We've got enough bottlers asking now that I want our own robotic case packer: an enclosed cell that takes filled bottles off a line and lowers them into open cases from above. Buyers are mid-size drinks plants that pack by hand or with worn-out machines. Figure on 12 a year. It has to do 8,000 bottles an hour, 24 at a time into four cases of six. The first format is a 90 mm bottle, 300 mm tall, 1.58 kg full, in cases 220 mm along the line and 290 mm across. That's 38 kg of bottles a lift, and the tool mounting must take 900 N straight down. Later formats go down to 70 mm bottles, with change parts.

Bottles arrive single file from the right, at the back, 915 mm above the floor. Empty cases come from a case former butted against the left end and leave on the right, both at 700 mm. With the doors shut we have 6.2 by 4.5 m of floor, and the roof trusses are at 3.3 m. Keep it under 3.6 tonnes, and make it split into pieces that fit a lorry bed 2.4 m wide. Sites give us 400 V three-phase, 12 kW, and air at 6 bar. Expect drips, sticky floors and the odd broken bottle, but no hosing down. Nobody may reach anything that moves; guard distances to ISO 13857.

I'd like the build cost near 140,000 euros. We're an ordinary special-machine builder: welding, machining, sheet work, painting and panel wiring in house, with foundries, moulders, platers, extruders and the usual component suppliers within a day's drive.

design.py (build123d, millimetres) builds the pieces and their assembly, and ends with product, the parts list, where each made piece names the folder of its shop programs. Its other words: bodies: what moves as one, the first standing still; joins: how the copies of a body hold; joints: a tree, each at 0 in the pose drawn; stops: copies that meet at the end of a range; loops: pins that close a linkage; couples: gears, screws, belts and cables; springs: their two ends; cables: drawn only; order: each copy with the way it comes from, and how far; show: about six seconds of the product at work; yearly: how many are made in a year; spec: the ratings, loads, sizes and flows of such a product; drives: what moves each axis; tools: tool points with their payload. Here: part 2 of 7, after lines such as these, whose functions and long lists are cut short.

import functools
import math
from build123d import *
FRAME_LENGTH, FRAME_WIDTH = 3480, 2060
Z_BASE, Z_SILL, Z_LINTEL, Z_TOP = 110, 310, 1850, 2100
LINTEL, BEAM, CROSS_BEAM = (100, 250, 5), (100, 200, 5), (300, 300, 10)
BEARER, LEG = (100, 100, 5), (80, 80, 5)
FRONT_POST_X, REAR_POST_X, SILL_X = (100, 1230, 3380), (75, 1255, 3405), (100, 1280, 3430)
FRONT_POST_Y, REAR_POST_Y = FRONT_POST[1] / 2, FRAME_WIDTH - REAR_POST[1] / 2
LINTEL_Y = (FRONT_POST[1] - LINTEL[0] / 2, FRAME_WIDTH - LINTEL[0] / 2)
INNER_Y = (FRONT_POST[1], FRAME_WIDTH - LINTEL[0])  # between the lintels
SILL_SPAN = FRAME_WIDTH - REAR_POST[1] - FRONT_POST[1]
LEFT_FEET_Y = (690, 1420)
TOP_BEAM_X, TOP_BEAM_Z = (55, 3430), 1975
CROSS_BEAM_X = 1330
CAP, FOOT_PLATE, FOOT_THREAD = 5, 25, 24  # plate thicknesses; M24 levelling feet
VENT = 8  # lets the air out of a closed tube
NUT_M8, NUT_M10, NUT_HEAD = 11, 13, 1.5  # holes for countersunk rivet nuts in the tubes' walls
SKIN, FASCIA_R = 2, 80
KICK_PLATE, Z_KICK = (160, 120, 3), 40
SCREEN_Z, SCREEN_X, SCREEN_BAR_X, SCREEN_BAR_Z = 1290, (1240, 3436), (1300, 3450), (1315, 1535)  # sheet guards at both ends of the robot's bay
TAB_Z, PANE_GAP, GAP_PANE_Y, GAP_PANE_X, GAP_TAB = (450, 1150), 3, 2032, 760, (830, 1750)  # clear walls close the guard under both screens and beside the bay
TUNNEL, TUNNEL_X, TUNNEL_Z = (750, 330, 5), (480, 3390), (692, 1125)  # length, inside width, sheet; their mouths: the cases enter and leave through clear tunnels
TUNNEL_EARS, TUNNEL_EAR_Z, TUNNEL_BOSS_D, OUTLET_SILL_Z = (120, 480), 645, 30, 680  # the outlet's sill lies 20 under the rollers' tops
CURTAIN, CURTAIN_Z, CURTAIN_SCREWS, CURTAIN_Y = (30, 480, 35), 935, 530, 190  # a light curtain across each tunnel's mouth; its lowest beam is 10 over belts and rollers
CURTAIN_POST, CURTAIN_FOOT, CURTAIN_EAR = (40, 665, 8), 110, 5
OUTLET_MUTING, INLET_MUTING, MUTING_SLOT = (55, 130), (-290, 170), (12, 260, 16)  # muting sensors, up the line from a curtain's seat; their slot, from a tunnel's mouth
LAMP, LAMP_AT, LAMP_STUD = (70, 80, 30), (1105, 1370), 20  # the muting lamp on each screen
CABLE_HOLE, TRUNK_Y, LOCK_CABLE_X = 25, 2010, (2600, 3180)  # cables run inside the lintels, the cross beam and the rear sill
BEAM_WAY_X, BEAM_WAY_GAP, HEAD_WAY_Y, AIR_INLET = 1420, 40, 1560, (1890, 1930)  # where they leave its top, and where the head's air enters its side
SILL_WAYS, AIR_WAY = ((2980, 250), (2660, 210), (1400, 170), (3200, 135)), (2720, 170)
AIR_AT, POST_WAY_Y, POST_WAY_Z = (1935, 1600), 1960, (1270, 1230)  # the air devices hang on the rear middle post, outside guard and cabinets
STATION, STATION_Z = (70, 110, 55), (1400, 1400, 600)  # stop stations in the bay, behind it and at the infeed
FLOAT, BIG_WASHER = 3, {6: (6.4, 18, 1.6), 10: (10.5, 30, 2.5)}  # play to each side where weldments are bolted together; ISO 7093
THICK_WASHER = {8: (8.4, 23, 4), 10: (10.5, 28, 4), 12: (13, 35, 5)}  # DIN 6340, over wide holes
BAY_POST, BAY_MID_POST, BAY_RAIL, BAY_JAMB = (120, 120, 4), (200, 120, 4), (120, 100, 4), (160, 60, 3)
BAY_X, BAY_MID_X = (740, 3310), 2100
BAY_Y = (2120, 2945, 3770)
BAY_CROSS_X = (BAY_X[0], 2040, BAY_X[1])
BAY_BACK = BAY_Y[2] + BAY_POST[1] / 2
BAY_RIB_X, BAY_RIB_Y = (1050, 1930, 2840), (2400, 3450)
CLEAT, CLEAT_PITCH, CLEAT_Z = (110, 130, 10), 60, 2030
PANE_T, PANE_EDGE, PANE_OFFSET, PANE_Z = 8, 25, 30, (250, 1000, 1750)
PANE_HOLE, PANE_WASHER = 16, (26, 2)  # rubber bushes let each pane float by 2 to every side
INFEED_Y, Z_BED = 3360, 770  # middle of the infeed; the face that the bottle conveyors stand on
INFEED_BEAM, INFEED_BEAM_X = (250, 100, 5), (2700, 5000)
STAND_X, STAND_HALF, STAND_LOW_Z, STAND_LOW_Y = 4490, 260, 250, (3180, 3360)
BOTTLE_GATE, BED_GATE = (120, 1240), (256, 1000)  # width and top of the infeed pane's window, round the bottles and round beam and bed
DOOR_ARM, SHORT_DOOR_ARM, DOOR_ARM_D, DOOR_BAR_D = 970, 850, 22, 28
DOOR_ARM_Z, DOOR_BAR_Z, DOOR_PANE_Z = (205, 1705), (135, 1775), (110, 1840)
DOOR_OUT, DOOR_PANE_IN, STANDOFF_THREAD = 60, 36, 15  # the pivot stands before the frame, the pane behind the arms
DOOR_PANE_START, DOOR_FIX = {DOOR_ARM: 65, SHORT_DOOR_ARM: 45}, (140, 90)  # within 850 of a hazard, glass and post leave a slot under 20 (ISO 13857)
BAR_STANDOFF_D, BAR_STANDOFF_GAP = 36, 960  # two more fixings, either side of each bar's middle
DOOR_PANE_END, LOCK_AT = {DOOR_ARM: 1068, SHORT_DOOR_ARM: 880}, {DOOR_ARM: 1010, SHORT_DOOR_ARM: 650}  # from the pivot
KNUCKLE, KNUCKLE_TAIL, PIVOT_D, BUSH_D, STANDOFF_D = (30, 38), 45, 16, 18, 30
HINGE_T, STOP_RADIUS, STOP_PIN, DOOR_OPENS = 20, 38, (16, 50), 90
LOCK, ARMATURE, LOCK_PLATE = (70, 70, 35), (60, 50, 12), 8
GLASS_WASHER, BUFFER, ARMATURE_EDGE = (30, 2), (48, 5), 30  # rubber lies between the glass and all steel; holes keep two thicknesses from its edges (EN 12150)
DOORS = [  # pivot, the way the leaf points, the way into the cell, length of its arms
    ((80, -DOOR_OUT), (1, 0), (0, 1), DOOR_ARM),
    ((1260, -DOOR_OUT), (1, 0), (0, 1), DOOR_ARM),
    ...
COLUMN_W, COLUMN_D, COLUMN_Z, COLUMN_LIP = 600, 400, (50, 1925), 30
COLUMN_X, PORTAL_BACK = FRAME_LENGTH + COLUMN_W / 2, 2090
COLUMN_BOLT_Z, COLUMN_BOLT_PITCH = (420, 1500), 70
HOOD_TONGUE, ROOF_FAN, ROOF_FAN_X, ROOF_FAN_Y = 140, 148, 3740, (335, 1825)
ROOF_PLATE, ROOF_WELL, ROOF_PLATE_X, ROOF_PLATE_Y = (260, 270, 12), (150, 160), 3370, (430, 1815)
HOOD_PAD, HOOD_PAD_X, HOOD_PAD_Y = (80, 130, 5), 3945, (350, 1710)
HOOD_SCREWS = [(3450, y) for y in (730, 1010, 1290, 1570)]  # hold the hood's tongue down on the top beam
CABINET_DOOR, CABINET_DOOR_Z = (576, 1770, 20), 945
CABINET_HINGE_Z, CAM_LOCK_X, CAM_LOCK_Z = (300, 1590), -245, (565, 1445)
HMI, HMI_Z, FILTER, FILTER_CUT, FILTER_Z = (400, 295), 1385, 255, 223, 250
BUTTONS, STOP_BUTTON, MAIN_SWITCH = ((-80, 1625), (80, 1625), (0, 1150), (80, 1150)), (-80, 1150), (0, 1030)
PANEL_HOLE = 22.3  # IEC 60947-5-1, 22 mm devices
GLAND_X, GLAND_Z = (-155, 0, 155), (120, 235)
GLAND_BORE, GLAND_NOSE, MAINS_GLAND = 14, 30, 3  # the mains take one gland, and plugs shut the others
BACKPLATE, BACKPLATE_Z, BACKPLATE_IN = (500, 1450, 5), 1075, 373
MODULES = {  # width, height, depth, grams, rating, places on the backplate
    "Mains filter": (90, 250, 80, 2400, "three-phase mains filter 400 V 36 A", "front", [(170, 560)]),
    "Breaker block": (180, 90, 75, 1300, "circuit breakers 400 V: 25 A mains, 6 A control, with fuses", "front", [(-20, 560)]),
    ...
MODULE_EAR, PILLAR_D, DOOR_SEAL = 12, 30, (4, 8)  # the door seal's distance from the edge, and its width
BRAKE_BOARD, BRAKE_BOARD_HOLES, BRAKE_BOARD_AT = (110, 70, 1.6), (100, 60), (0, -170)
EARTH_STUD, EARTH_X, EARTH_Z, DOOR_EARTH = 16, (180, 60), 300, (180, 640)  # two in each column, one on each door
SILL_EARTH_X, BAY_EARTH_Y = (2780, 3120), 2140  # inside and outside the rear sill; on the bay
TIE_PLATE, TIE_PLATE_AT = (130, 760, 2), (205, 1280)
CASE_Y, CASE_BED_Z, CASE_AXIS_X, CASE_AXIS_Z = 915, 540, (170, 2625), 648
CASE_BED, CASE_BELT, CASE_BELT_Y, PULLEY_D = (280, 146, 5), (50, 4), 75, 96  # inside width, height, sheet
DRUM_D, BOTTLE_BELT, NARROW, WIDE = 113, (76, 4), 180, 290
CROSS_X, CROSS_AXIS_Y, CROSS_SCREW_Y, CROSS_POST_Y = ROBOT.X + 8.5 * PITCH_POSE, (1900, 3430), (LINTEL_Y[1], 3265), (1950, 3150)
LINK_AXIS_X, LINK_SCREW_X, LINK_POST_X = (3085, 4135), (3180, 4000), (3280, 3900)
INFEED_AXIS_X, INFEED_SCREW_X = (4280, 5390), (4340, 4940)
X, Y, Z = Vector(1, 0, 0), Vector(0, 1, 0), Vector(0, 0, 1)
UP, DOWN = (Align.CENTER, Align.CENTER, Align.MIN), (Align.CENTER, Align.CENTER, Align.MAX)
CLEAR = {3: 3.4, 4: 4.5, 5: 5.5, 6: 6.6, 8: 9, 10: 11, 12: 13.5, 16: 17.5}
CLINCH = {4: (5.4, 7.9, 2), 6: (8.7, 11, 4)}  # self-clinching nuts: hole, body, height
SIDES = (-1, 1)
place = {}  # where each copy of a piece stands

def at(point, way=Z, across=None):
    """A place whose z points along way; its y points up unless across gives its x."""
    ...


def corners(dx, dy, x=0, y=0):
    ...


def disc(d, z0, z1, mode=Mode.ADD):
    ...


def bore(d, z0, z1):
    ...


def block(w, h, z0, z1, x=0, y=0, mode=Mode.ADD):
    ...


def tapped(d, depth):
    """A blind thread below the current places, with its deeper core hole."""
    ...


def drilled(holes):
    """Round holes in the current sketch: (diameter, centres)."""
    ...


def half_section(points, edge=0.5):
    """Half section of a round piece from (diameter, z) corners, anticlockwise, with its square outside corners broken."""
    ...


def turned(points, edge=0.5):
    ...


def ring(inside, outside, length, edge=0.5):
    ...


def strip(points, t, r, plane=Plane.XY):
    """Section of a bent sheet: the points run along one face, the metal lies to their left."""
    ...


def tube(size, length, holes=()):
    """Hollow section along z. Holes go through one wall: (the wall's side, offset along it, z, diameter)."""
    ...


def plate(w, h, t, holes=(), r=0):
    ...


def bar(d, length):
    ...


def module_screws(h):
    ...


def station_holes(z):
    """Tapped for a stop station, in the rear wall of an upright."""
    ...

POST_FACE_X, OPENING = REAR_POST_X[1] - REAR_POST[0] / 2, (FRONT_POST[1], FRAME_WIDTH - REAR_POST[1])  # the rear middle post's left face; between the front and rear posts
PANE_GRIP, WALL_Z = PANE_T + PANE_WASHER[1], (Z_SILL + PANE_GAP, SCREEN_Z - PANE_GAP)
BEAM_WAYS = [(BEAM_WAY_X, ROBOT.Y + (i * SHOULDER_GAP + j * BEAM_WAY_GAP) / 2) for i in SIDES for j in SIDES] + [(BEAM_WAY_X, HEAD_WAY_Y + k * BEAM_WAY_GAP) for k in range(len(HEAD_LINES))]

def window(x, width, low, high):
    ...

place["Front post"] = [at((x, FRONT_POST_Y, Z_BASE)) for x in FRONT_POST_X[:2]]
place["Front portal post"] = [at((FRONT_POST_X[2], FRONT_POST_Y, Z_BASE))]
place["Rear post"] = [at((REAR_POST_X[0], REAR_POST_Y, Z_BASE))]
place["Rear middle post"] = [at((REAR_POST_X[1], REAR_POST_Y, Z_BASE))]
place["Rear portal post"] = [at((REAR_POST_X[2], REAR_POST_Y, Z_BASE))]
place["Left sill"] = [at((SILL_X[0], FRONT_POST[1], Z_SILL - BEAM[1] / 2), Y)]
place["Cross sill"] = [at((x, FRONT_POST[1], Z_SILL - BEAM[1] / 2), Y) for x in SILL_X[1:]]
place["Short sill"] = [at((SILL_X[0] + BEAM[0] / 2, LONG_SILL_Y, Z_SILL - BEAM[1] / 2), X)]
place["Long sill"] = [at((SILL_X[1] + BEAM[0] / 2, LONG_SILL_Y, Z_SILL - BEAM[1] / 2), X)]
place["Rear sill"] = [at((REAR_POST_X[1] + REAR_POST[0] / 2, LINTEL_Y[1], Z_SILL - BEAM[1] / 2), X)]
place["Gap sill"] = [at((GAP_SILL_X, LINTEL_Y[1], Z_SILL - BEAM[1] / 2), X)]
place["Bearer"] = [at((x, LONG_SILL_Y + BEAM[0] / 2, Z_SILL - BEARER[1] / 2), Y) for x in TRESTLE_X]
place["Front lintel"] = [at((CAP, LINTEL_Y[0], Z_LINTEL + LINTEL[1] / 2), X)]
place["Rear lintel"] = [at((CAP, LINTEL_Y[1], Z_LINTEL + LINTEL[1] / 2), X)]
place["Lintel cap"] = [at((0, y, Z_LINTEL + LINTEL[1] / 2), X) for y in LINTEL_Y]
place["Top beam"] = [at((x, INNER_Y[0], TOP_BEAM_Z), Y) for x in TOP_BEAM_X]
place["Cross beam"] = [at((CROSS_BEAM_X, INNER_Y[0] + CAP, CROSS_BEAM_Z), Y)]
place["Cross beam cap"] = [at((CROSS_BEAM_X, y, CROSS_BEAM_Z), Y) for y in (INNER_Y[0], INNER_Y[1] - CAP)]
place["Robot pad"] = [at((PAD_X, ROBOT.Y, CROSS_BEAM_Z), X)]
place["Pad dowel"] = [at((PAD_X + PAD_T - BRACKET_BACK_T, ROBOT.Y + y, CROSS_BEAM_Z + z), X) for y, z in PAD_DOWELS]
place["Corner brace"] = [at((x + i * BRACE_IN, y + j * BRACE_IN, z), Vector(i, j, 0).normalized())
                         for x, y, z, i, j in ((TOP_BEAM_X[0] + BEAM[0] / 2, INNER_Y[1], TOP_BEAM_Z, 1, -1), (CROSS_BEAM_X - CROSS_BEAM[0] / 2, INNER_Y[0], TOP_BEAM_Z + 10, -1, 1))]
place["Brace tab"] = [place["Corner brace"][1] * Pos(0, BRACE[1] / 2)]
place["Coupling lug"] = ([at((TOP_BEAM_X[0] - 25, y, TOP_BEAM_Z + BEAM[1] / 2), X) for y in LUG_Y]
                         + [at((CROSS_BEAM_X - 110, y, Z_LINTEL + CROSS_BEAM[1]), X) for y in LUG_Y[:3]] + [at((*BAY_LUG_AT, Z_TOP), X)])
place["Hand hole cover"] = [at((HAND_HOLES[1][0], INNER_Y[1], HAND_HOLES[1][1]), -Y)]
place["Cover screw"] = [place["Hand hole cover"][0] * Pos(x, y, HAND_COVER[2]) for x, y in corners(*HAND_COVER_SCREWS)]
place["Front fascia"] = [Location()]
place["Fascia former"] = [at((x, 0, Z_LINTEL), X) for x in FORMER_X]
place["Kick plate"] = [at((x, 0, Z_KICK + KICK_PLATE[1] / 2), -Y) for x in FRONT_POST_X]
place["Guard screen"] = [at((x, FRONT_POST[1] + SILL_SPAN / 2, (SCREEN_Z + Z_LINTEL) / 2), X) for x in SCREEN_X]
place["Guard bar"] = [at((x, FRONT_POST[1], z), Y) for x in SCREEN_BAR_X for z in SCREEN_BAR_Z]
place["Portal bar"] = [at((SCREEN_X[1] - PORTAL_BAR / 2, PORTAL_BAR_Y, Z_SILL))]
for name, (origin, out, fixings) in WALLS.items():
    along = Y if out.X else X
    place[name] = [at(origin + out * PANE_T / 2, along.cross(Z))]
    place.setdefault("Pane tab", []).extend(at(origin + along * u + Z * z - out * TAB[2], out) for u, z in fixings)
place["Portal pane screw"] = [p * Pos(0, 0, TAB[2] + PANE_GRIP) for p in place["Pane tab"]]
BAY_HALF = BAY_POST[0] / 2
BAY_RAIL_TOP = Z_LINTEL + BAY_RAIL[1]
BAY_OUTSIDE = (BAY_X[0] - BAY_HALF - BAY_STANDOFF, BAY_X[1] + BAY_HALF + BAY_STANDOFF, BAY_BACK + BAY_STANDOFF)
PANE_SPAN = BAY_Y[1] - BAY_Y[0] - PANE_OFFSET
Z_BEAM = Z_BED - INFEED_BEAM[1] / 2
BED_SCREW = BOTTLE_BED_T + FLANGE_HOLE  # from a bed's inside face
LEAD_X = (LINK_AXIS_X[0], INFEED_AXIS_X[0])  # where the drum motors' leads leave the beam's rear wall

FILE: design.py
def fixed_pane(gate=False):
    """Its x runs from its middle, its y up from the floor."""
    low, top = DOOR_PANE_Z
    with BuildPart() as pane:
        with BuildSketch():
            with Locations((0, (low + top) / 2)):
                RectangleRounded(PANE_SPAN + 2 * PANE_EDGE, top - low, 5)
            if gate:  # no gap round beam, bed and bottles is wider than 120, and the robot is over 850 away (ISO 13857)
                window(INFEED_Y - PANE_Y[1], BED_GATE[0], Z_BED - INFEED_BEAM[1] - PANE_GAP, BED_GATE[1])
                window(INFEED_Y - PANE_Y[1], BOTTLE_GATE[0], Z_BED, BOTTLE_GATE[1])
                window(BAY_Y[2] - PANE_Y[1], BAY_POST[1] + 10, 0, Z_BASE + BAY_RAIL[1] + 5)  # round the back rail
            drilled([(PANE_HOLE, [(s * PANE_SPAN / 2, z) for s in SIDES for z in PANE_Z])])
        extrude(amount=PANE_T)
    return pane.part


def make_side_pane():
    return fixed_pane()


def make_infeed_pane():
    return fixed_pane(gate=True)


def make_infeed_beam():
    x0, x1 = INFEED_BEAM_X
    half = NARROW / 2 + BED_SCREW
    screws = [(Y, s * half, x - x0, NUT_M8) for x in LINK_SCREW_X + INFEED_SCREW_X for s in SIDES] + [(Y, CROSS_SCREW_Y[1] - INFEED_Y, CROSS_X + s * half - x0, NUT_M8) for s in SIDES]
    ways = [(X, 0, x - x0, CABLE_HOLE) for x in LEAD_X] + [(-X, 0, CROSS_X - x0, CABLE_HOLE)]
    return tube(INFEED_BEAM, x1 - x0, screws + ways)


def make_bay_beam_stub():
    return tube(LEG, BAY_Y[2] - BAY_HALF - INFEED_Y - INFEED_BEAM[0] / 2)


def make_bay_front_stub():
    return tube(LEG, INFEED_Y - INFEED_BEAM[0] / 2 - BAY_Y[1] - BAY_HALF)


def make_bay_upright():
    return tube(LEG, Z_BED - INFEED_BEAM[1] - STAND_LOW_Z - BAY_RAIL[1] / 2)


def make_stand_leg():
    return tube(LEG, Z_BED - Z_BASE, [(Y, 0, 300, VENT)] + station_holes(STATION_Z[2]))


def make_leg_cap():
    return plate(LEG[0], LEG[1], CAP, r=2 * LEG[2])


def make_stand_stub():
    return tube(LEG, STAND_HALF - LEG[0] / 2 - INFEED_BEAM[0] / 2)


def make_stand_tie():
    return tube(LEG, 2 * STAND_HALF - LEG[0])


def make_stand_rail():
    return tube(LEG, STAND_X - LEG[0] / 2 - BAY_X[1] - BAY_HALF)


def make_bay_kick_plate():
    return plate(100, KICK_PLATE[1], KICK_PLATE[2], r=3)


BAY_SIDES = list(zip(BAY_X, SIDES))
place["Bay corner post"] = [at((x, y, Z_BASE), Z, -X) for x in BAY_X for y in BAY_Y[::2]]
place["Bay side post"] = [at((x, BAY_Y[1], Z_BASE), Z, -X) for x in BAY_X]
place["Bay middle post"] = [at((BAY_MID_X, BAY_Y[2], Z_BASE))]
place["Bay jamb"] = [at((BAY_X[0] + BAY_HALF + BAY_JAMB[0] / 2, BAY_BACK - BAY_JAMB[1] / 2, Z_BASE + BAY_RAIL[1]))]
BAY_LOW_Z = Z_BASE + BAY_RAIL[1] / 2
place["Bay side rail"] = [at((x, y + BAY_HALF, STAND_LOW_Z if (x, y) == (BAY_X[1], BAY_Y[1]) else BAY_LOW_Z), Y) for x in BAY_X for y in BAY_Y[:2]]
place["Bay left rail"] = [at((BAY_X[0] + BAY_HALF, BAY_Y[2], BAY_LOW_Z), X)]
place["Bay right rail"] = [at((BAY_MID_X + BAY_MID_POST[0] / 2, BAY_Y[2], BAY_LOW_Z), X)]
place["Bay back beam"] = [at((BAY_X[0] - BAY_HALF, BAY_Y[2], Z_LINTEL + BAY_RAIL[1] / 2), X)]
place["Bay cross beam"] = [at((x, FRAME_WIDTH, Z_LINTEL + BAY_RAIL[1] / 2), Y) for x in BAY_CROSS_X]
place["Bay cleat"] = [at((x, FRAME_WIDTH, BAY_RAIL_TOP + CLEAT[1] / 2), Y) for x in BAY_CROSS_X]
place["Bay nut"] = [at((x + s * CLEAT_PITCH / 2, FRAME_WIDTH, CLEAT_Z), Y) for x in BAY_CROSS_X for s in SIDES]
place["Bay washer"] = [p * Pos(0, 0, CLEAT[2]) for p in place["Bay nut"]]
place["Bay screw"] = [p * Pos(0, 0, THICK_WASHER[10][2]) for p in place["Bay washer"]]
place["Bay rib"] = ([at((x, BAY_BACK, Z_LINTEL), X) for x in BAY_RIB_X]
                    + [at((x + s * BAY_HALF, y, Z_LINTEL), Y * -s) for x, s in BAY_SIDES for y in BAY_RIB_Y])
place["Bay back fascia"] = [at((BAY_OUTSIDE[0] + SKIN, BAY_OUTSIDE[2], Z_LINTEL))]
place["Bay left fascia"] = [at((BAY_OUTSIDE[0], FRAME_WIDTH, Z_LINTEL))]
place["Bay right fascia"] = [at((BAY_OUTSIDE[1], FRAME_WIDTH, Z_LINTEL))]
PANE_Y = [BAY_Y[0] + PANE_SPAN / 2, BAY_Y[2] - PANE_SPAN / 2]
place["Side pane"] = [at((BAY_X[0] - BAY_HALF, y, 0), -X) for y in PANE_Y]
place["Infeed pane"] = [at((BAY_X[1] - BAY_HALF - PANE_T, PANE_Y[1], 0), X)]
place["Side pane screw"] = [at((BAY_X[0] - BAY_HALF - PANE_GRIP, y + s * PANE_SPAN / 2, z), -X) for y in PANE_Y for s in SIDES for z in PANE_Z]
place["Infeed pane screw"] = [at((BAY_X[1] - BAY_HALF - PANE_GRIP, PANE_Y[1] + s * PANE_SPAN / 2, z), -X) for s in SIDES for z in PANE_Z]
place["Pane nut"] = [p * Pos(0, 0, -PANE_GRIP) for p in place["Side pane screw"] + place["Infeed pane screw"]]
Z_STUB = Z_BED - LEG[1] / 2
place["Infeed beam"] = [at((INFEED_BEAM_X[0], INFEED_Y, Z_BEAM), X)]
place["Bay beam stub"] = [at((BAY_X[1], INFEED_Y + INFEED_BEAM[0] / 2, Z_STUB), Y)]
place["Bay front stub"] = [at((BAY_X[1], BAY_Y[1] + BAY_HALF, Z_STUB), Y)]
place["Bay upright"] = [at((BAY_X[1], INFEED_Y - 60, STAND_LOW_Z + BAY_RAIL[1] / 2))]
place["Stand leg"] = [at((STAND_X, INFEED_Y + s * STAND_HALF, Z_BASE)) for s in SIDES]
place["Leg cap"] = [at((STAND_X, INFEED_Y + s * STAND_HALF, Z_BED)) for s in SIDES]
place["Stand stub"] = [at((STAND_X, INFEED_Y + s * INFEED_BEAM[0] / 2, Z_STUB), Y * s) for s in SIDES]
place["Stand tie"] = [at((STAND_X, INFEED_Y - STAND_HALF + LEG[0] / 2, STAND_LOW_Z), Y)]
place["Stand rail"] = [at((BAY_X[1] + BAY_HALF, y, STAND_LOW_Z), X) for y in STAND_LOW_Y]
place["Bay kick plate"] = [at((BAY_X[1] + BAY_HALF, y, Z_KICK + KICK_PLATE[1] / 2), X) for y in BAY_Y[1:]]

Z_FOOT_PLATE = Z_BASE - FOOT_PLATE
FEET = {"Front foot plate": [(x, FRONT_POST_Y) for x in FRONT_POST_X[1:]],
        "Rear foot plate": [(x, REAR_POST_Y) for x in REAR_POST_X[1:]],
        "Bay foot plate": [(x, y) for x in BAY_X for y in BAY_Y[1:]],
        "Small foot plate": [(SILL_X[0], y) for y in LEFT_FEET_Y] + [(STAND_X, INFEED_Y + s * STAND_HALF) for s in SIDES]}
for name, spots in FEET.items():
    place[name] = [at((x, y, Z_FOOT_PLATE)) for x, y in spots]
place["Levelling foot"] = [at((x, y, 0)) for spots in FEET.values() for x, y in spots]

# ================================================================ Guard doors
ARM_START = KNUCKLE[0] / 2
ARM_SOCKET = 12  # the arm enters the bar
HINGE_Z = [z - KNUCKLE[1] / 2 - 1 for z in DOOR_ARM_Z]  # top of a hinge plate, under the bush's flange
STOP_AT = ((KNUCKLE[0] + STOP_PIN[0]) / 2, STOP_RADIUS)  # the knuckle's tail meets it when the door is open
LOCK_Z = Z_LINTEL - LOCK_PLATE - LOCK[2]
SCREEN_HOLE, SCREEN_WAY = 16, (28 - SILL_SPAN / 2, LOCK_Z + 12 - (Z_LINTEL + SCREEN_Z) / 2)  # for the cable of the locks
ARMATURE_Z, ARMATURE_IN = DOOR_PANE_Z[1] - ARMATURE_EDGE, DOOR_PANE_IN + PANE_T + BUFFER[1]
LOCK_IN = ARMATURE_IN + ARMATURE[2] + LOCK[1] / 2
STANDOFF_FACE = DOOR_PANE_IN - GLASS_WASHER[1]
LOCK_SCREWS = [(s * 22, 12) for s in SIDES]


def door_fixings(arm):
    """Four on the arms and two on the bar: from the pivot, and up from the floor."""
    return [(d, z) for z in DOOR_ARM_Z for d in (DOOR_FIX[0], arm - DOOR_FIX[1])] + [(arm, (sum(DOOR_BAR_Z) + s * BAR_STANDOFF_GAP) / 2) for s in SIDES]


def door_arm(arm):
    """Along z from the knuckle's face."""
    return bar(DOOR_ARM_D, arm - DOOR_BAR_D / 2 + ARM_SOCKET - ARM_START)


def make_door_arm():
    return door_arm(DOOR_ARM)


def make_short_door_arm():
    return door_arm(SHORT_DOOR_ARM)


def make_door_bar():
    with BuildPart() as rod:
        Cylinder(DOOR_BAR_D / 2, DOOR_BAR_Z[1] - DOOR_BAR_Z[0], align=UP)
        with Locations(*[at((DOOR_BAR_D / 2, 0, z - DOOR_BAR_Z[0]), X) for z in DOOR_ARM_Z]):
            bore(DOOR_ARM_D + 0.2, 0, -ARM_SOCKET)
    return rod.part


def make_door_knuckle():
    with BuildPart() as knuckle:
        block(ARM_START + KNUCKLE_TAIL, KNUCKLE[0], 0, KNUCKLE[1], x=(ARM_START - KNUCKLE_TAIL) / 2)
        bore(BUSH_D, 0, KNUCKLE[1])
    return knuckle.part


def make_door_bush():
    return turned([(PIVOT_D + 0.04, -1), (24, -1), (24, 0), (BUSH_D, 0), (BUSH_D, 31), (PIVOT_D + 0.04, 31)], 0)


def standoff_on(rod, d):
    """Slides over a rod, whose axis is its x."""
    with BuildPart() as standoff:
        disc(d, -rod / 2 - 5, STANDOFF_FACE)
        with Locations(at((0, 0, 0), X)):
            bore(rod + 0.2, -d, d)
        with Locations((0, 0, STANDOFF_FACE)):
            tapped(8, STANDOFF_THREAD)
    return standoff.part


def make_door_standoff():
    return standoff_on(DOOR_ARM_D, STANDOFF_D)


def make_bar_standoff():
    return standoff_on(DOOR_BAR_D, BAR_STANDOFF_D)


def door_pane(arm):
    """Toughened glass, which keeps the leaf from twisting. Its x runs from the pivot, its y up from the floor."""
    with BuildPart() as pane:
        with BuildSketch():
            with Locations((DOOR_PANE_START[arm], DOOR_PANE_Z[0])):
                RectangleRounded(DOOR_PANE_END[arm] - DOOR_PANE_START[arm], DOOR_PANE_Z[1] - DOOR_PANE_Z[0], 5, align=(Align.MIN, Align.MIN))
            drilled([(PANE_HOLE, [*door_fixings(arm), (LOCK_AT[arm], ARMATURE_Z)])])
        extrude(amount=PANE_T / 2, both=True)
    return pane.part


def make_door_pane():
    return door_pane(DOOR_ARM)


def make_short_door_pane():
    return door_pane(SHORT_DOOR_ARM)


def make_hinge_plate():
    with BuildPart() as hinge:
        with BuildSketch() as outline:
            with Locations((-20, -20)):
                Rectangle(60, 20 + DOOR_OUT, align=(Align.MIN, Align.MIN))
            fillet(outline.vertices().group_by(Axis.Y)[0], 15)
            drilled([(12, [(0, 0)]), (STOP_PIN[0] + 0.2, [STOP_AT])])
        extrude(amount=HINGE_T / 2, both=True)
    return hinge.part


def make_door_stop():
    return bar(*STOP_PIN)


def make_lock_plate():
    return plate(LOCK[0], 180, LOCK_PLATE, [(5, [(x, y - 55) for x, y in LOCK_SCREWS])], 4)


def make_guard_lock():
    with BuildPart() as lock:
        Box(*LOCK, align=UP)
        fillet(lock.edges().filter_by(Axis.Z), 4)
        with Locations(*LOCK_SCREWS):
            bore(CLEAR[5], 0, LOCK[2])
        with Locations(at((0, LOCK[1] / 2, 12), Y)):
            disc(12, 0, 14)  # M12 plug
    return lock.part


def make_lock_armature():
    with BuildPart() as armature:
        Box(*ARMATURE, align=UP)
        fillet(armature.edges().filter_by(Axis.Z), 4)
        bore(8, 0, ARMATURE[2] - 1)
    return armature.part


for pivot, along, inward, arm in DOORS:
    origin, ex, ey = Vector(*pivot), Vector(*along), Vector(*inward)
    short = "" if arm == DOOR_ARM else "Short "
    spot = lambda d, y, z: origin + ex * d + ey * y + Z * z
    square = ey.cross(Z)
    fixings = door_fixings(arm)
    for name, spots in {
        (short + "door arm").capitalize(): [at(spot(ARM_START, 0, z), ex) for z in DOOR_ARM_Z],
        (short + "door pane").capitalize(): [at(spot(0, DOOR_PANE_IN + PANE_T / 2, 0), ex.cross(Z), ex)],
        "Door bar": [at(spot(arm, 0, DOOR_BAR_Z[0]), Z, -ex)],
        "Door knuckle": [at(spot(0, 0, z + 1), Z, ex) for z in HINGE_Z],
        "Door bush": [at(spot(0, 0, z + 1)) for z in HINGE_Z],
        "Door standoff": [at(spot(d, 0, z), ey) for d, z in fixings[:4]],
        "Bar standoff": [at(spot(d, 0, z), ey, Z) for d, z in fixings[4:]],
        "Glass washer": [at(spot(d, STANDOFF_FACE, z), ey) for d, z in fixings],
        "Door pane screw": [at(spot(d, DOOR_PANE_IN + PANE_GRIP, z), ey) for d, z in fixings],
        "Hinge plate": [at(spot(0, 0, z - HINGE_T / 2), ex.cross(ey), ex) for z in HINGE_Z],
        "Hinge screw": [at(spot(0, 0, z)) for z in HINGE_Z],
        "Door stop": [at(spot(*STOP_AT, z - HINGE_T)) for z in HINGE_Z],
        "Lock plate": [at(spot(LOCK_AT[arm], LOCK_IN + 55, Z_LINTEL - LOCK_PLATE), Z, square)],
        "Guard lock": [at(spot(LOCK_AT[arm], LOCK_IN, LOCK_Z), Z, square)],
        "Lock screw": [at(spot(LOCK_AT[arm] + x, LOCK_IN + y, LOCK_Z), -Z) for x, y in LOCK_SCREWS],
        "Lock armature": [at(spot(LOCK_AT[arm], ARMATURE_IN, ARMATURE_Z), ey)],
        "Armature buffer": [at(spot(LOCK_AT[arm], ARMATURE_IN, ARMATURE_Z), -ey)],
        "Armature screw": [at(spot(LOCK_AT[arm], DOOR_PANE_IN - PANE_WASHER[1], ARMATURE_Z), -ey)],
    }.items():
        place.setdefault(name, []).extend(spots)


place["Door pane sleeve"], place["Armature sleeve"] = ([p * Pos(0, 0, -PANE_GRIP) for p in place[name]] for name in ("Door pane screw", "Armature screw"))
place["Pane sleeve"] = [p * Pos(0, 0, -PANE_GRIP) for name in ("Portal pane screw", "Side pane screw", "Infeed pane screw") for p in place[name]]


def make_pane_sleeve(under=0):
    """A steel sleeve takes the screw's pull, and the rubber round it and under its washer gives; they are drawn as one"""
    return turned([(8.2, -under), (PANE_HOLE, -under), (PANE_HOLE, PANE_T), (PANE_WASHER[0], PANE_T), (PANE_WASHER[0], PANE_GRIP), (8.2, PANE_GRIP)], 0)


def curtain_stick():
    """Its ears lie on z = 0, and its window looks along x."""
    w, h, deep = CURTAIN
    with BuildPart() as stick:
        with BuildSketch():
            SlotCenterToCenter(CURTAIN_SCREWS, w, rotation=90)
            drilled([(CLEAR[8], [(0, s * CURTAIN_SCREWS / 2) for s in SIDES])])
        extrude(amount=CURTAIN_EAR)
        block(w, h, CURTAIN_EAR, deep)
        block(2, h - 30, 12, deep - 8, x=w / 2, mode=Mode.SUBTRACT)
    return stick.part


def muting_arm(sensors, x=0):
    """Holds two muting sensors, whose beams cross."""
    w = CURTAIN[0]
    block(w, w, min(sensors) - w, max(sensors) + w / 2, x=x)
    with Locations(*[at((x + w / 2, 0, z), X) for z in sensors]):
        bore(12, 0, -1)


def make_light_curtain():
    """For the outlet: both muting sensors lie inside the guard."""
    with BuildPart() as curtain:
        add(curtain_stick())
        muting_arm(OUTLET_MUTING)
    return curtain.part


def make_inlet_curtain():
    """Its arm passes behind the post, so that the muting beams cross inside the tunnel, 80 past the curtain's own."""
    w, _, deep = CURTAIN
    behind = (CURTAIN_POST[0] + w) / 2 + 2
    with BuildPart() as curtain:
        add(curtain_stick())
        block(behind, w, CURTAIN_EAR, deep, x=-behind / 2)
        muting_arm(INLET_MUTING, -behind)
    return curtain.part


def make_muting_lamp():
    """Its back lies on z = 0, and its cable leaves by the hollow stud."""
    with BuildPart() as lamp:
        Box(*LAMP, align=UP)
        fillet(lamp.edges().filter_by(Axis.Z), 6)
        chamfer(lamp.edges().group_by(Axis.Z)[-1], 3)
        disc(LAMP_STUD, 0, -12)
    return lamp.part


def make_curtain_post():
    """Its origin lies midway between the curtain's screws; its foot is welded to the case bed, or to the screen over the outlet."""
    wide, high, t = CURTAIN_POST
    top, reach = CURTAIN_SCREWS / 2 + 25, CURTAIN_Y - CASE_SIDE
    with BuildPart() as post:
        with BuildSketch() as outline:
            Polygon((-wide / 2, top), (-wide / 2, top - high), (reach, top - high), (reach, top - high + CURTAIN_FOOT), (wide / 2, top - high + CURTAIN_FOOT + 10), (wide / 2, top), align=None)
            fillet(outline.vertices().group_by(Axis.Y)[-1], 8)
            drilled([(8, [(0, s * CURTAIN_SCREWS / 2) for s in SIDES])])
        extrude(amount=t / 2, both=True)
    return post.part


def make_tunnel():
    """Its x runs along the case line from its mouth, from the line's middle on the floor."""
    (length, inside, t), (low, top) = TUNNEL, TUNNEL_Z
    half, ear = inside / 2, TUNNEL_EAR_Z - 20
    with BuildPart() as tunnel:
        extrude(strip([(-half, ear), (-half, top), (half, top), (half, ear)], t, 2 * t, Plane.YZ), amount=length, dir=X)
        with BuildSketch(Plane.XZ):
            with Locations((length / 2, (ear + low) / 2)):
                Rectangle(length, low - ear)
            with Locations(*[(x, low) for x in TUNNEL_EARS]):
                RectangleRounded(60, 2 * (low - ear), 10, mode=Mode.SUBTRACT)
            with Locations(*[(x, TUNNEL_EAR_Z) for x in TUNNEL_EARS]):
                Circle(CLEAR[6] / 2 + 0.5)
            with Locations((sum(MUTING_SLOT[:2]) / 2, CURTAIN_Z)):
                SlotOverall(MUTING_SLOT[1] - MUTING_SLOT[0], MUTING_SLOT[2])
        extrude(amount=half + t, both=True, mode=Mode.SUBTRACT)
    return tunnel.part


def make_tunnel_boss():
    return ring(6, TUNNEL_BOSS_D, TUNNEL[1] / 2 - CASE_SIDE, 0)


def make_stop_station():
    """A stop button over a reset button and one that releases the doors."""
    w, h, deep = STATION
    with BuildPart() as station:
        Box(w, h, deep, align=UP)
        fillet(station.edges().filter_by(Axis.Z), 6)
        with BuildSketch():
            SlotOverall(h + 4 * MODULE_EAR, 24, rotation=90)
            drilled([(CLEAR[5], module_screws(h))])
        extrude(amount=3)
        with Locations((0, 22)):
            disc(22, deep, deep + 14)
            disc(40, deep + 14, deep + 28)
        with Locations(*[(s * 16, -28) for s in SIDES]):
            disc(24, deep, deep + 8)
    return station.part


CASE_SIDE = CASE_BED[0] / 2 + CASE_BED[2]  # the case bed's outside face
CURTAIN_X = (TUNNEL_X[0] - 2 - CURTAIN_POST[2], SCREEN_X[1] - CURTAIN_POST[2])  # the first lies between two batches of cases while the belts stand
CURTAINS = (("Inlet curtain", "Inlet mirror"), ("Light curtain", "Curtain mirror"))
for x, pair in zip(CURTAIN_X, CURTAINS):
    for name, s in zip(pair, SIDES):
        place[name] = [at((x, CASE_Y + s * CURTAIN_Y, CURTAIN_Z), -X, Y * -s)]
place["Curtain screw"] = [place[name][0] * Pos(0, s * CURTAIN_SCREWS / 2, CURTAIN_EAR) for pair in CURTAINS for name in pair for s in SIDES]
place["Muting lamp"] = [at((x + 1.5 * (1 + s), *LAMP_AT), X * s) for x, s in zip(SCREEN_X, SIDES)]
place["Lamp nut"] = [p * Pos(0, 0, -3) * Rot(180, 0, 0) for p in place["Muting lamp"]]
place["Curtain post"] = [at((x + CURTAIN_POST[2] / 2, CASE_Y + s * CURTAIN_Y, CURTAIN_Z), X * s * k, Y * -s) for x, k in zip(CURTAIN_X, SIDES) for s in SIDES]
place["Tunnel"] = [at((x, CASE_Y, 0), Z, X * -k) for x, k in zip(TUNNEL_X, SIDES)]
place["Tunnel boss"] = [at((x - k * ear, CASE_Y + s * CASE_SIDE, TUNNEL_EAR_Z), Y * s) for x, k in zip(TUNNEL_X, SIDES) for ear in TUNNEL_EARS for s in SIDES]
place["Tunnel washer"] = [p * Pos(0, 0, TUNNEL[1] / 2 + TUNNEL[2] - CASE_SIDE) for p in place["Tunnel boss"]]
place["Tunnel screw"] = [p * Pos(0, 0, BIG_WASHER[6][2]) for p in place["Tunnel washer"]]
STATIONS = ((REAR_POST_X[1], FRAME_WIDTH), (BAY_MID_X, BAY_BACK), (STAND_X, INFEED_Y + STAND_HALF + LEG[1] / 2))
place["Stop station"] = [at((x, y, z), Y) for (x, y), z in zip(STATIONS, STATION_Z)]
place["Station screw"] = [p * Pos(x, y, 3) for p in place["Stop station"] for x, y in module_screws(STATION[1])]


def grommet(hole, wall):
    """Its rim lies on z = 0, its lip behind the wall."""
    return turned([(hole - 2.6, 1.5), (hole + 4, 1.5), (hole + 4, 0), (hole, 0), (hole, -wall), (hole + 1, -wall), (hole - 1, -wall - 2.5), (hole - 2.6, -wall - 2.5)], 0)


place["Grommet"] = ([at((x, INNER_Y[1], z), -Y) for x, z in (*SILL_WAYS, AIR_WAY)] + [at((x, y, Z_LINTEL), -Z) for x, y in zip(LOCK_CABLE_X, LINTEL_Y)]
                    + [at((x, INFEED_Y + s * INFEED_BEAM[0] / 2, Z_BEAM), Y * s) for x, s in zip((CROSS_X, *LEAD_X), (-1, 1, 1))])
place["Beam grommet"] = [at((x, y, Z_LINTEL + CROSS_BEAM[1])) for x, y in BEAM_WAYS] + [at((CROSS_BEAM_X - CROSS_BEAM[0] / 2, *AIR_INLET), -X)]
place["Post grommet"] = [at((POST_FACE_X, POST_WAY_Y, z), -X) for z in POST_WAY_Z]
place["Screen grommet"] = [p * Pos(*SCREEN_WAY, 3) for p in place["Guard screen"]]

# ================================================================ Control portal and electrics
COLUMNS_AT = {"front": (Vector(COLUMN_X, -SKIN, 0), -Y), "rear": (Vector(COLUMN_X, PORTAL_BACK, 0), Y)}  # middle of the door side, and the way out
HEADER_Z = CABINET_DOOR_Z + CABINET_DOOR[1] / 2 - 10
HINGE_AT = (CABINET_DOOR[0] / 2 + 6, 6)  # beside the door, before the column
HOOD_X, HOOD_STRIP, SILL_HIGH = COLUMN_W - SKIN, 50, 25
HMI_SCREWS, FILTER_SCREWS = corners(HMI[0] - 12, HMI[1] - 12), corners(FILTER - 17, FILTER - 17)
FAN_SCREWS = corners(ROOF_FAN - 14, ROOF_FAN - 14)[::3]
BACKPLATE_SCREWS = corners(BACKPLATE[0] - 40, BACKPLATE[1] - 40)


def on_column(which, x, out, z):
    """A point x to the right of a column's middle, and out from its door side."""
    origin, way = COLUMNS_AT[which]
    return origin + X * x + way * out + Z * z


def on_door(x, z, depth=0, which="front"):
    return at(on_column(which, x, CABINET_DOOR[2] - depth, z), COLUMNS_AT[which][1])


def on_backplate(which, x, y, height=0):
    if which == "post":
        return at((POST_FACE_X, *AIR_AT), -X) * Pos(x, y, height)
    return at(on_column(which, 0, BACKPLATE[2] - BACKPLATE_IN, BACKPLATE_Z), COLUMNS_AT[which][1]) * Pos(x, y, height)

def column(side, post_y, glands):
    """The door side lies on y = 0; side is where the frame's post stands."""
    w = COLUMN_W / 2
    with BuildPart() as wrap:
        outline = [(w - COLUMN_LIP, 0), (w, 0), (w, COLUMN_D), (-w, COLUMN_D), (-w, 0), (COLUMN_LIP - w, 0)]
        extrude(strip(outline, SKIN, SKIN, Plane.XY.offset(COLUMN_Z[0])), amount=COLUMN_Z[1] - COLUMN_Z[0], dir=Z)
        with Locations(*[at((side * w, post_y + s * COLUMN_BOLT_PITCH / 2, z), X * side) for s in SIDES for z in COLUMN_BOLT_Z]):
            bore(8 + 2 * FLOAT, 0, -SKIN)
        for _, z in SILL_WAYS if glands else ():
            with Locations(at((w, PORTAL_BACK - TRUNK_Y, z), X)):
                bore(CABLE_HOLE, 0, -SKIN)
        for x, z in glands:
            with Locations(at((x, COLUMN_D, z), Y)):
                bore(25.2, 0, -SKIN)
    return wrap.part


def make_front_column():
    return column(-1, FRONT_POST_Y + SKIN, [])


def make_rear_column():
    return column(1, PORTAL_BACK - REAR_POST_Y, [(x, z) for x in GLAND_X for z in GLAND_Z])


def make_column_floor():
    return plate(COLUMN_W - 2 * SKIN, COLUMN_D - 2 * SKIN, 3, r=SKIN)


def make_column_ceiling():
    with BuildPart() as ceiling:
        with BuildSketch():
            RectangleRounded(COLUMN_W - 2 * SKIN, COLUMN_D - 2 * SKIN, SKIN)
            RectangleRounded(COLUMN_W - 100, COLUMN_D - 100, 30, mode=Mode.SUBTRACT)  # air and cables rise into the hood
        extrude(amount=3)
    return ceiling.part


def make_column_header():
    return plate(COLUMN_W - 2 * COLUMN_LIP, COLUMN_Z[1] - HEADER_Z, SKIN)


def make_column_sill():
    return plate(COLUMN_W - 2 * COLUMN_LIP, SILL_HIGH, SKIN)


def make_hood_soffit():
    """Closes the hood from below, between the columns."""
    return plate(HOOD_X, PORTAL_BACK + SKIN - 2 * COLUMN_D, SKIN)


def make_hood_strip():
    """Closes the gap over the top beam."""
    return plate(INNER_Y[1] - INNER_Y[0], HOOD_STRIP, SKIN)


def rolled_edge(length, mitres):
    """A rolled edge and its apron, hanging from a top edge that runs along x from the origin; the outside is -y."""
    r, drop = FASCIA_R, Z_TOP - COLUMN_Z[1]
    x0, x1 = -r * mitres[0], length + r * mitres[1]
    inside = Face.extrude(Edge.make_circle(r, Plane.YZ.offset(x0).shift_origin((x0, 0, -r)), 90, 180), X * (x1 - x0))
    plan = Solid.extrude(Face(Wire.make_polygon([(0, 0, 1), (x0, -r, 1), (x0, -r - 1, 1), (x1, -r - 1, 1), (x1, -r, 1), (length, 0, 1), (length, 1, 1), (0, 1, 1)])), Z * -drop)
    trimmed = (inside & plan).faces()[0]
    outward = trimmed.normal_at().Z > 0
    return [Solid.thicken(trimmed, SKIN if outward else -SKIN), Pos(x0, -r - SKIN, -drop) * Solid.make_box(x1 - x0, SKIN, drop - r)]


def make_hood():
    """Its origin lies under the sheet, at the frame's front right corner."""
    r, back = FASCIA_R, PORTAL_BACK - SKIN
    with BuildPart() as hood:
        with BuildSketch():
            with Locations((0, r)):
                Rectangle(HOOD_X - r, back - 2 * r, align=(Align.MIN, Align.MIN))
            with Locations((0, INNER_Y[0] + 2)):
                Rectangle(HOOD_TONGUE, INNER_Y[1] - INNER_Y[0] - 4, align=(Align.MAX, Align.MIN))
            for y in ROOF_FAN_Y:
                with Locations((ROOF_FAN_X - FRAME_LENGTH, y)):
                    Circle(58, mode=Mode.SUBTRACT)
                    drilled([(CLINCH[4][0], FAN_SCREWS)])
            drilled([(8 + FLOAT, [(x - FRAME_LENGTH, y) for x, y in HOOD_SCREWS])])
        extrude(amount=SKIN)
        add([Pos(0, r) * s for s in rolled_edge(HOOD_X - r, (0, 1))])
        add([Pos(HOOD_X - r, back - r) * Rot(0, 0, 180) * s for s in rolled_edge(HOOD_X - r, (1, 0))])
    return hood.part


def make_hood_side():
    """Welded to the hood along its top and both mitres."""
    with BuildPart() as side:
        add(rolled_edge(PORTAL_BACK - SKIN - 2 * FASCIA_R, (1, 1)))
    return side.part


def make_roof_plate():
    with BuildPart() as roof:
        with BuildSketch():
            RectangleRounded(*ROOF_PLATE[:2], 40)
            RectangleRounded(*ROOF_WELL, 25, mode=Mode.SUBTRACT)
        extrude(amount=ROOF_PLATE[2])
    return roof.part


def make_hood_pad():
    return plate(*HOOD_PAD, r=10)


def make_hood_boss():
    return ring(8, PILLAR_D, Z_TOP - TOP_BEAM_Z - BEAM[1] / 2, 0)


def make_cable_tie_plate():
    """Stands on the control door; the cables are strapped to its edge before they cross the hinge. The straps are left off"""
    w, h, t = TIE_PLATE
    return plate(w, h, t, [(8, [(w / 2 - 12, y) for y in range(20 - h // 2, h // 2, 40)])], 5)


def cabinet_door(lock_x, cut_outs=(), holes=()):
    """A pan whose flanges stand on z = 0; heights are given from the floor."""
    w, h, deep = CABINET_DOOR
    corner = 2 * SKIN
    with BuildPart() as door:
        for span, length, plane in ((w, h, Plane.XZ), (h, w, Plane.YZ)):
            profile = strip([(span / 2, 0), (span / 2, deep), (-span / 2, deep), (-span / 2, 0)], SKIN, SKIN, plane)
            extrude(profile, amount=length / 2 - corner - 1, both=True)
        block(w - 2 * corner, h - 2 * corner, deep - SKIN, deep)
        with BuildSketch(Plane.XY.offset(deep).shift_origin((0, -CABINET_DOOR_Z, deep))):
            for size, z in cut_outs:
                with Locations((0, z)):
                    RectangleRounded(*size, 2)
            for d, centres in [(19.2, [(lock_x, z) for z in CAM_LOCK_Z]), *holes]:
                with Locations(*centres):
                    Circle(d / 2)
        extrude(amount=-SKIN, mode=Mode.SUBTRACT)
    return door.part


def make_control_door():
    screws = [(x, y + HMI_Z) for x, y in HMI_SCREWS] + [(x, y + FILTER_Z) for x, y in FILTER_SCREWS]
    return cabinet_door(CAM_LOCK_X, [((HMI[0] - 24, HMI[1] - 24), HMI_Z), ((FILTER_CUT, FILTER_CUT), FILTER_Z)],
                        [(PANEL_HOLE, [*BUTTONS, STOP_BUTTON, MAIN_SWITCH]), (CLEAR[4], screws)])


def make_drive_door():
    return cabinet_door(-CAM_LOCK_X, [((FILTER_CUT, FILTER_CUT), FILTER_Z)], [(CLEAR[4], [(x, y + FILTER_Z) for x, y in FILTER_SCREWS])])


def make_door_seal():
    """Lies inside the door's flanges; drawn as the column's lips squeeze it, from 25 to 18."""
    (w, h, deep), (edge, wide) = CABINET_DOOR, DOOR_SEAL
    with BuildPart() as seal:
        with BuildSketch():
            RectangleRounded(w - 2 * edge, h - 2 * edge, wide + 2)
            RectangleRounded(w - 2 * (edge + wide), h - 2 * (edge + wide), 2, mode=Mode.SUBTRACT)
        extrude(amount=deep - SKIN)
    return seal.part


def weld_hinge(z0, z1):
    with BuildPart() as half:
        disc(11, z0, z1)
        block(HINGE_AT[1], 7, z0, z1, x=HINGE_AT[1] / 2)
        if z0 < 0:
            disc(5.9, 0, 25)
        else:
            bore(6, 0, 27)
    return half.part


def make_hinge_pin_half():
    return weld_hinge(-60, 0)


def make_hinge_eye_half():
    return weld_hinge(0, 60)


def make_cam_lock_barrel():
    return turned([(12.1, -22), (19, -22), (19, 0), (28, 0), (26, 4), (16.1, 4), (16.1, -4), (12.1, -4)], 0)


def make_cam_lock_plug():
    with BuildPart() as plug:
        revolve(half_section([(0, -22), (12, -22), (12, -4), (16, -4), (16, 4), (0, 4)], 0), axis=Axis.Z)
        block(8, 8, -25, -22)
        block(2.5, 11, 4, 0, mode=Mode.SUBTRACT)
    return plug.part


def make_cam_lock_cam():
    with BuildPart() as cam:
        with BuildSketch(Plane.XY.offset(-25)):
            with Locations((13, 0)):
                SlotOverall(46, 18)
            Rectangle(8, 8, mode=Mode.SUBTRACT)
        extrude(amount=3)
    return cam.part


def panel_unit(w, h, front, body, screws):
    """A bezel on z = 0 with its body behind, tapped from behind."""
    with BuildPart() as unit:
        with BuildSketch():
            RectangleRounded(w, h, 4)
        extrude(amount=front)
        chamfer(unit.edges().group_by(Axis.Z)[-1], 1.5)
        block(body[0], body[1], -body[2], 0)
        with Locations(*screws):
            bore(4, 0, 8)
    return unit.part


def make_touch_screen():
    with BuildPart() as screen:
        add(panel_unit(*HMI, 10, (HMI[0] - 28, HMI[1] - 28, 50), HMI_SCREWS))
        block(HMI[0] - 50, HMI[1] - 50, 9, 10, mode=Mode.SUBTRACT)
    return screen.part


def make_air_filter():
    with BuildPart() as grille:
        add(panel_unit(FILTER, FILTER, 12, (FILTER_CUT - 3, FILTER_CUT - 3, 25), FILTER_SCREWS))
        with GridLocations(0, 19, 1, 11):
            block(FILTER - 50, 7, -25, 12, mode=Mode.SUBTRACT)
    return grille.part


def make_roof_fan():
    with BuildPart() as fan:
        with BuildSketch():
            RectangleRounded(ROOF_FAN, ROOF_FAN, 5)
            drilled([(CLEAR[4], FAN_SCREWS)])
        extrude(amount=8)
        disc(114, -40, 0)
        with GridLocations(0, 12, 1, 7):
            block(80, 4, -40, 8, mode=Mode.SUBTRACT)
    return fan.part


def make_push_button():
    return turned([(0, -16), (22, -16), (22, 0), (29.5, 0), (29.5, 11), (23, 11), (23, 10), (0, 10)], 0)


def make_stop_button():
    return turned([(0, -16), (22, -16), (22, 0), (29.5, 0), (29.5, 11), (18, 11), (18, 20), (40, 20), (40, 32), (30, 39), (0, 39)], 0)


def make_switch_handle():
    with BuildPart() as handle:
        revolve(half_section([(0, -16), (22, -16), (22, 0), (66, 0), (62, 14), (34, 16), (34, 40), (0, 40)], 0), axis=Axis.Z)
        with BuildSketch(Plane.XY.offset(24)):
            with Locations((0, -32)):
                SlotOverall(100, 22, rotation=90)
        extrude(amount=20)
    return handle.part


def contact_block(w, h, deep):
    """Fixing ring and contacts, behind the door's sheet."""
    with BuildPart() as contacts:
        disc(30, 0, -16)
        block(w, h, -16, -deep)
        bore(22, 0, -15)
    return contacts.part


def make_gland():
    with BuildPart() as gland:
        revolve(half_section([(GLAND_BORE, -10), (25, -10), (25, 0), (28, 0), (28, 24), (20, GLAND_NOSE), (GLAND_BORE, GLAND_NOSE)], 0), axis=Axis.Z)
        with BuildSketch():
            RegularPolygon(15, 6, major_radius=False)
            Circle(GLAND_BORE / 2, mode=Mode.SUBTRACT)
        extrude(amount=7)
    return gland.part


def make_gland_plug():
    """Its head lies on z = 0; the gland's seal grips its shank."""
    return turned([(0, -20), (GLAND_BORE, -20), (GLAND_BORE, 0), (GLAND_BORE + 3, 0), (GLAND_BORE + 3, 2), (0, 2)])


def make_module(name):
    """A cabinet module with two mounting ears, vents and a terminal strip on its front."""
    w, h, deep = MODULES[name][:3]
    with BuildPart() as module:
        Box(w, h, deep, align=UP)
        chamfer(module.edges().group_by(Axis.Z)[-1], 2)
        with BuildSketch():
            SlotOverall(h + 4 * MODULE_EAR, 24, rotation=90)
            drilled([(CLEAR[5], module_screws(h))])
        extrude(amount=3)
        block(w - 16, 14, deep, deep + 10, y=14 - h / 2)
        with Locations((0, h / 4)):
            with GridLocations(0, 7, 1, 3):
                block(w - 20, 3, deep - 2, deep, mode=Mode.SUBTRACT)
    return module.part


def backplate(which):
    screws = [(x + i, y + j) for (w, h, *_, side, spots) in MODULES.values() if side == which for x, y in spots for i, j in module_screws(h)]
    board = [(3, corners(*BRAKE_BOARD_HOLES, *BRAKE_BOARD_AT))] if which == "front" else []
    return plate(*BACKPLATE, [(CLEAR[8], BACKPLATE_SCREWS), (5, screws), *board], 5)


def make_control_backplate():
    return backplate("front")


def make_drive_backplate():
    return backplate("rear")


def make_backplate_pillar():
    length = COLUMN_D - SKIN - BACKPLATE_IN
    with BuildPart() as pillar:
        Cylinder(PILLAR_D / 2, length, align=UP)
        bore(8, 0, length)
    return pillar.part


def make_brake_board():
    return plate(*BRAKE_BOARD, [(3.2, corners(*BRAKE_BOARD_HOLES))])


def make_board_standoff():
    with BuildPart() as standoff:
        with BuildSketch():
            RegularPolygon(2.75, 6, major_radius=False)
        extrude(amount=10)
        disc(3, -6, 0)
        bore(3, 3, 10)
    return standoff.part


def make_earth_stud():
    with BuildPart() as stud:
        with BuildSketch(Plane.XY.offset(6)):
            RegularPolygon(5, 6, major_radius=False)
        extrude(amount=5)
        disc(6, 0, EARTH_STUD)
        disc(30, 0, 6)
    return stud.part


BOTH = list(COLUMNS_AT)
place["Front column"] = [at(COLUMNS_AT["front"][0])]
place["Rear column"] = [at(COLUMNS_AT["rear"][0], Z, -X)]
place["Column floor"] = [at(on_column(c, 0, -COLUMN_D / 2, COLUMN_Z[0])) for c in BOTH]
place["Column ceiling"] = [at(on_column(c, 0, -COLUMN_D / 2, COLUMN_Z[1] - 13)) for c in BOTH]
place["Column header"] = [at(on_column(c, 0, -SKIN, (HEADER_Z + COLUMN_Z[1]) / 2), COLUMNS_AT[c][1]) for c in BOTH]
place["Hood"] = [at((FRAME_LENGTH, 0, Z_TOP))]
place["Hood side"] = [at((FRAME_LENGTH + HOOD_X - FASCIA_R, FASCIA_R, Z_TOP), Z, Y)]
place["Column sill"] = [at(on_column(c, 0, -SKIN, COLUMN_Z[0] + SILL_HIGH / 2), COLUMNS_AT[c][1]) for c in BOTH]
place["Hood soffit"] = [at((FRAME_LENGTH + HOOD_X / 2, (PORTAL_BACK - SKIN) / 2, COLUMN_Z[1] - SKIN))]
place["Hood strip"] = [at((FRAME_LENGTH, sum(INNER_Y) / 2, Z_TOP - HOOD_STRIP / 2), X)]
place["Roof plate"] = [at((ROOF_PLATE_X, y, Z_TOP + SKIN)) for y in ROOF_PLATE_Y]
place["Hood pad"] = [at((HOOD_PAD_X, y, Z_TOP + SKIN)) for y in HOOD_PAD_Y]
place["Hood boss"] = [at((x, y, TOP_BEAM_Z + BEAM[1] / 2)) for x, y in HOOD_SCREWS]
place["Hood screw"] = [at((x, y, Z_TOP + SKIN)) for x, y in HOOD_SCREWS]
place["Column nut"] = [at((FRAME_LENGTH, y + s * COLUMN_BOLT_PITCH / 2, z), X) for y in (FRONT_POST_Y, REAR_POST_Y) for s in SIDES for z in COLUMN_BOLT_Z]
place["Column washer"] = [p * Pos(0, 0, SKIN) for p in place["Column nut"]]
place["Column screw"] = [p * Pos(0, 0, THICK_WASHER[8][2]) for p in place["Column washer"]]
place["Column grommet"] = [at((FRAME_LENGTH + SKIN, TRUNK_Y, z), X) for _, z in SILL_WAYS]
place["Control door"] = [on_door(0, CABINET_DOOR_Z, CABINET_DOOR[2])]
place["Drive door"] = [on_door(0, CABINET_DOOR_Z, CABINET_DOOR[2], "rear")]
place["Door seal"] = place["Control door"] + place["Drive door"]
place["Hinge pin half"] = [at(on_column(c, *HINGE_AT, z), Z, -COLUMNS_AT[c][1]) for c in BOTH for z in CABINET_HINGE_Z]
place["Hinge eye half"] = [at(on_column(c, *HINGE_AT, z), Z, -X) for c in BOTH for z in CABINET_HINGE_Z]
CAM_LOCKS = [(c, z) for c in BOTH for z in CAM_LOCK_Z]
for name, depth in (("Cam lock barrel", 0), ("Cam lock plug", 0), ("Cam lock cam", 0), ("Cam lock nut", SKIN + 4)):
    place[name] = [at(on_column(c, CAM_LOCK_X, CABINET_DOOR[2] - depth, z), COLUMNS_AT[c][1], -X) for c, z in CAM_LOCKS]
place["Earth stud"] = ([at(on_column(c, x, SKIN - COLUMN_D, EARTH_Z), COLUMNS_AT[c][1]) for c in BOTH for x in EARTH_X] + [on_door(*DOOR_EARTH, SKIN, c) * Rot(180, 0, 0) for c in BOTH]
                       + [at((x, LINTEL_Y[1] + s * BEAM[0] / 2, Z_SILL - BEAM[1] / 2), Y * s) for x, s in zip(SILL_EARTH_X, SIDES)]
                       + [at((BAY_X[1] - BAY_HALF, BAY_EARTH_Y, Z_SILL - BEAM[1] / 2), -X)])
place["Cable tie plate"] = [at(on_column("front", TIE_PLATE_AT[0], CABINET_DOOR[2] - SKIN - TIE_PLATE[0] / 2, TIE_PLATE_AT[1]), X)]
place["Touch screen"] = [on_door(0, HMI_Z)]
place["Air filter"] = [on_door(0, FILTER_Z, 0, c) for c in BOTH]
place["Bezel screw"] = [p * Pos(x, y, -SKIN) * Rot(180, 0, 0) for p, spots in zip(place["Touch screen"] + place["Air filter"], (HMI_SCREWS, FILTER_SCREWS, FILTER_SCREWS)) for x, y in spots]
for front, rear, spots in (("Push button", "Button contacts", BUTTONS), ("Stop button", "Stop contacts", [STOP_BUTTON]), ("Switch handle", "Main switch", [MAIN_SWITCH])):
    place[front], place[rear] = [on_door(x, z) for x, z in spots], [on_door(x, z, SKIN) for x, z in spots]
place["Roof fan"] = [at((ROOF_FAN_X, y, Z_TOP + SKIN)) for y in ROOF_FAN_Y]
place["Fan screw"] = [p * Pos(x, y, 8) for p in place["Roof fan"] for x, y in FAN_SCREWS]
place["Fan nut"] = [p * Pos(0, 0, -8 - SKIN) * Rot(180, 0, 0) for p in place["Fan screw"]]
GLANDS = [on_column("rear", x, -COLUMN_D, z) for z in GLAND_Z for x in GLAND_X]
place["Gland"] = [at(p, -Y) for p in GLANDS]
place["Gland nut"] = [at(p + Y * SKIN, Y) for p in GLANDS]
SPARE_GLANDS = [k for k in range(1, len(GLANDS) + 1) if k != MAINS_GLAND]
place["Gland plug"] = [place["Gland"][k - 1] * Pos(0, 0, GLAND_NOSE) for k in SPARE_GLANDS]
place["Control backplate"] = [on_backplate("front", 0, 0, -BACKPLATE[2])]
place["Drive backplate"] = [on_backplate("rear", 0, 0, -BACKPLATE[2])]
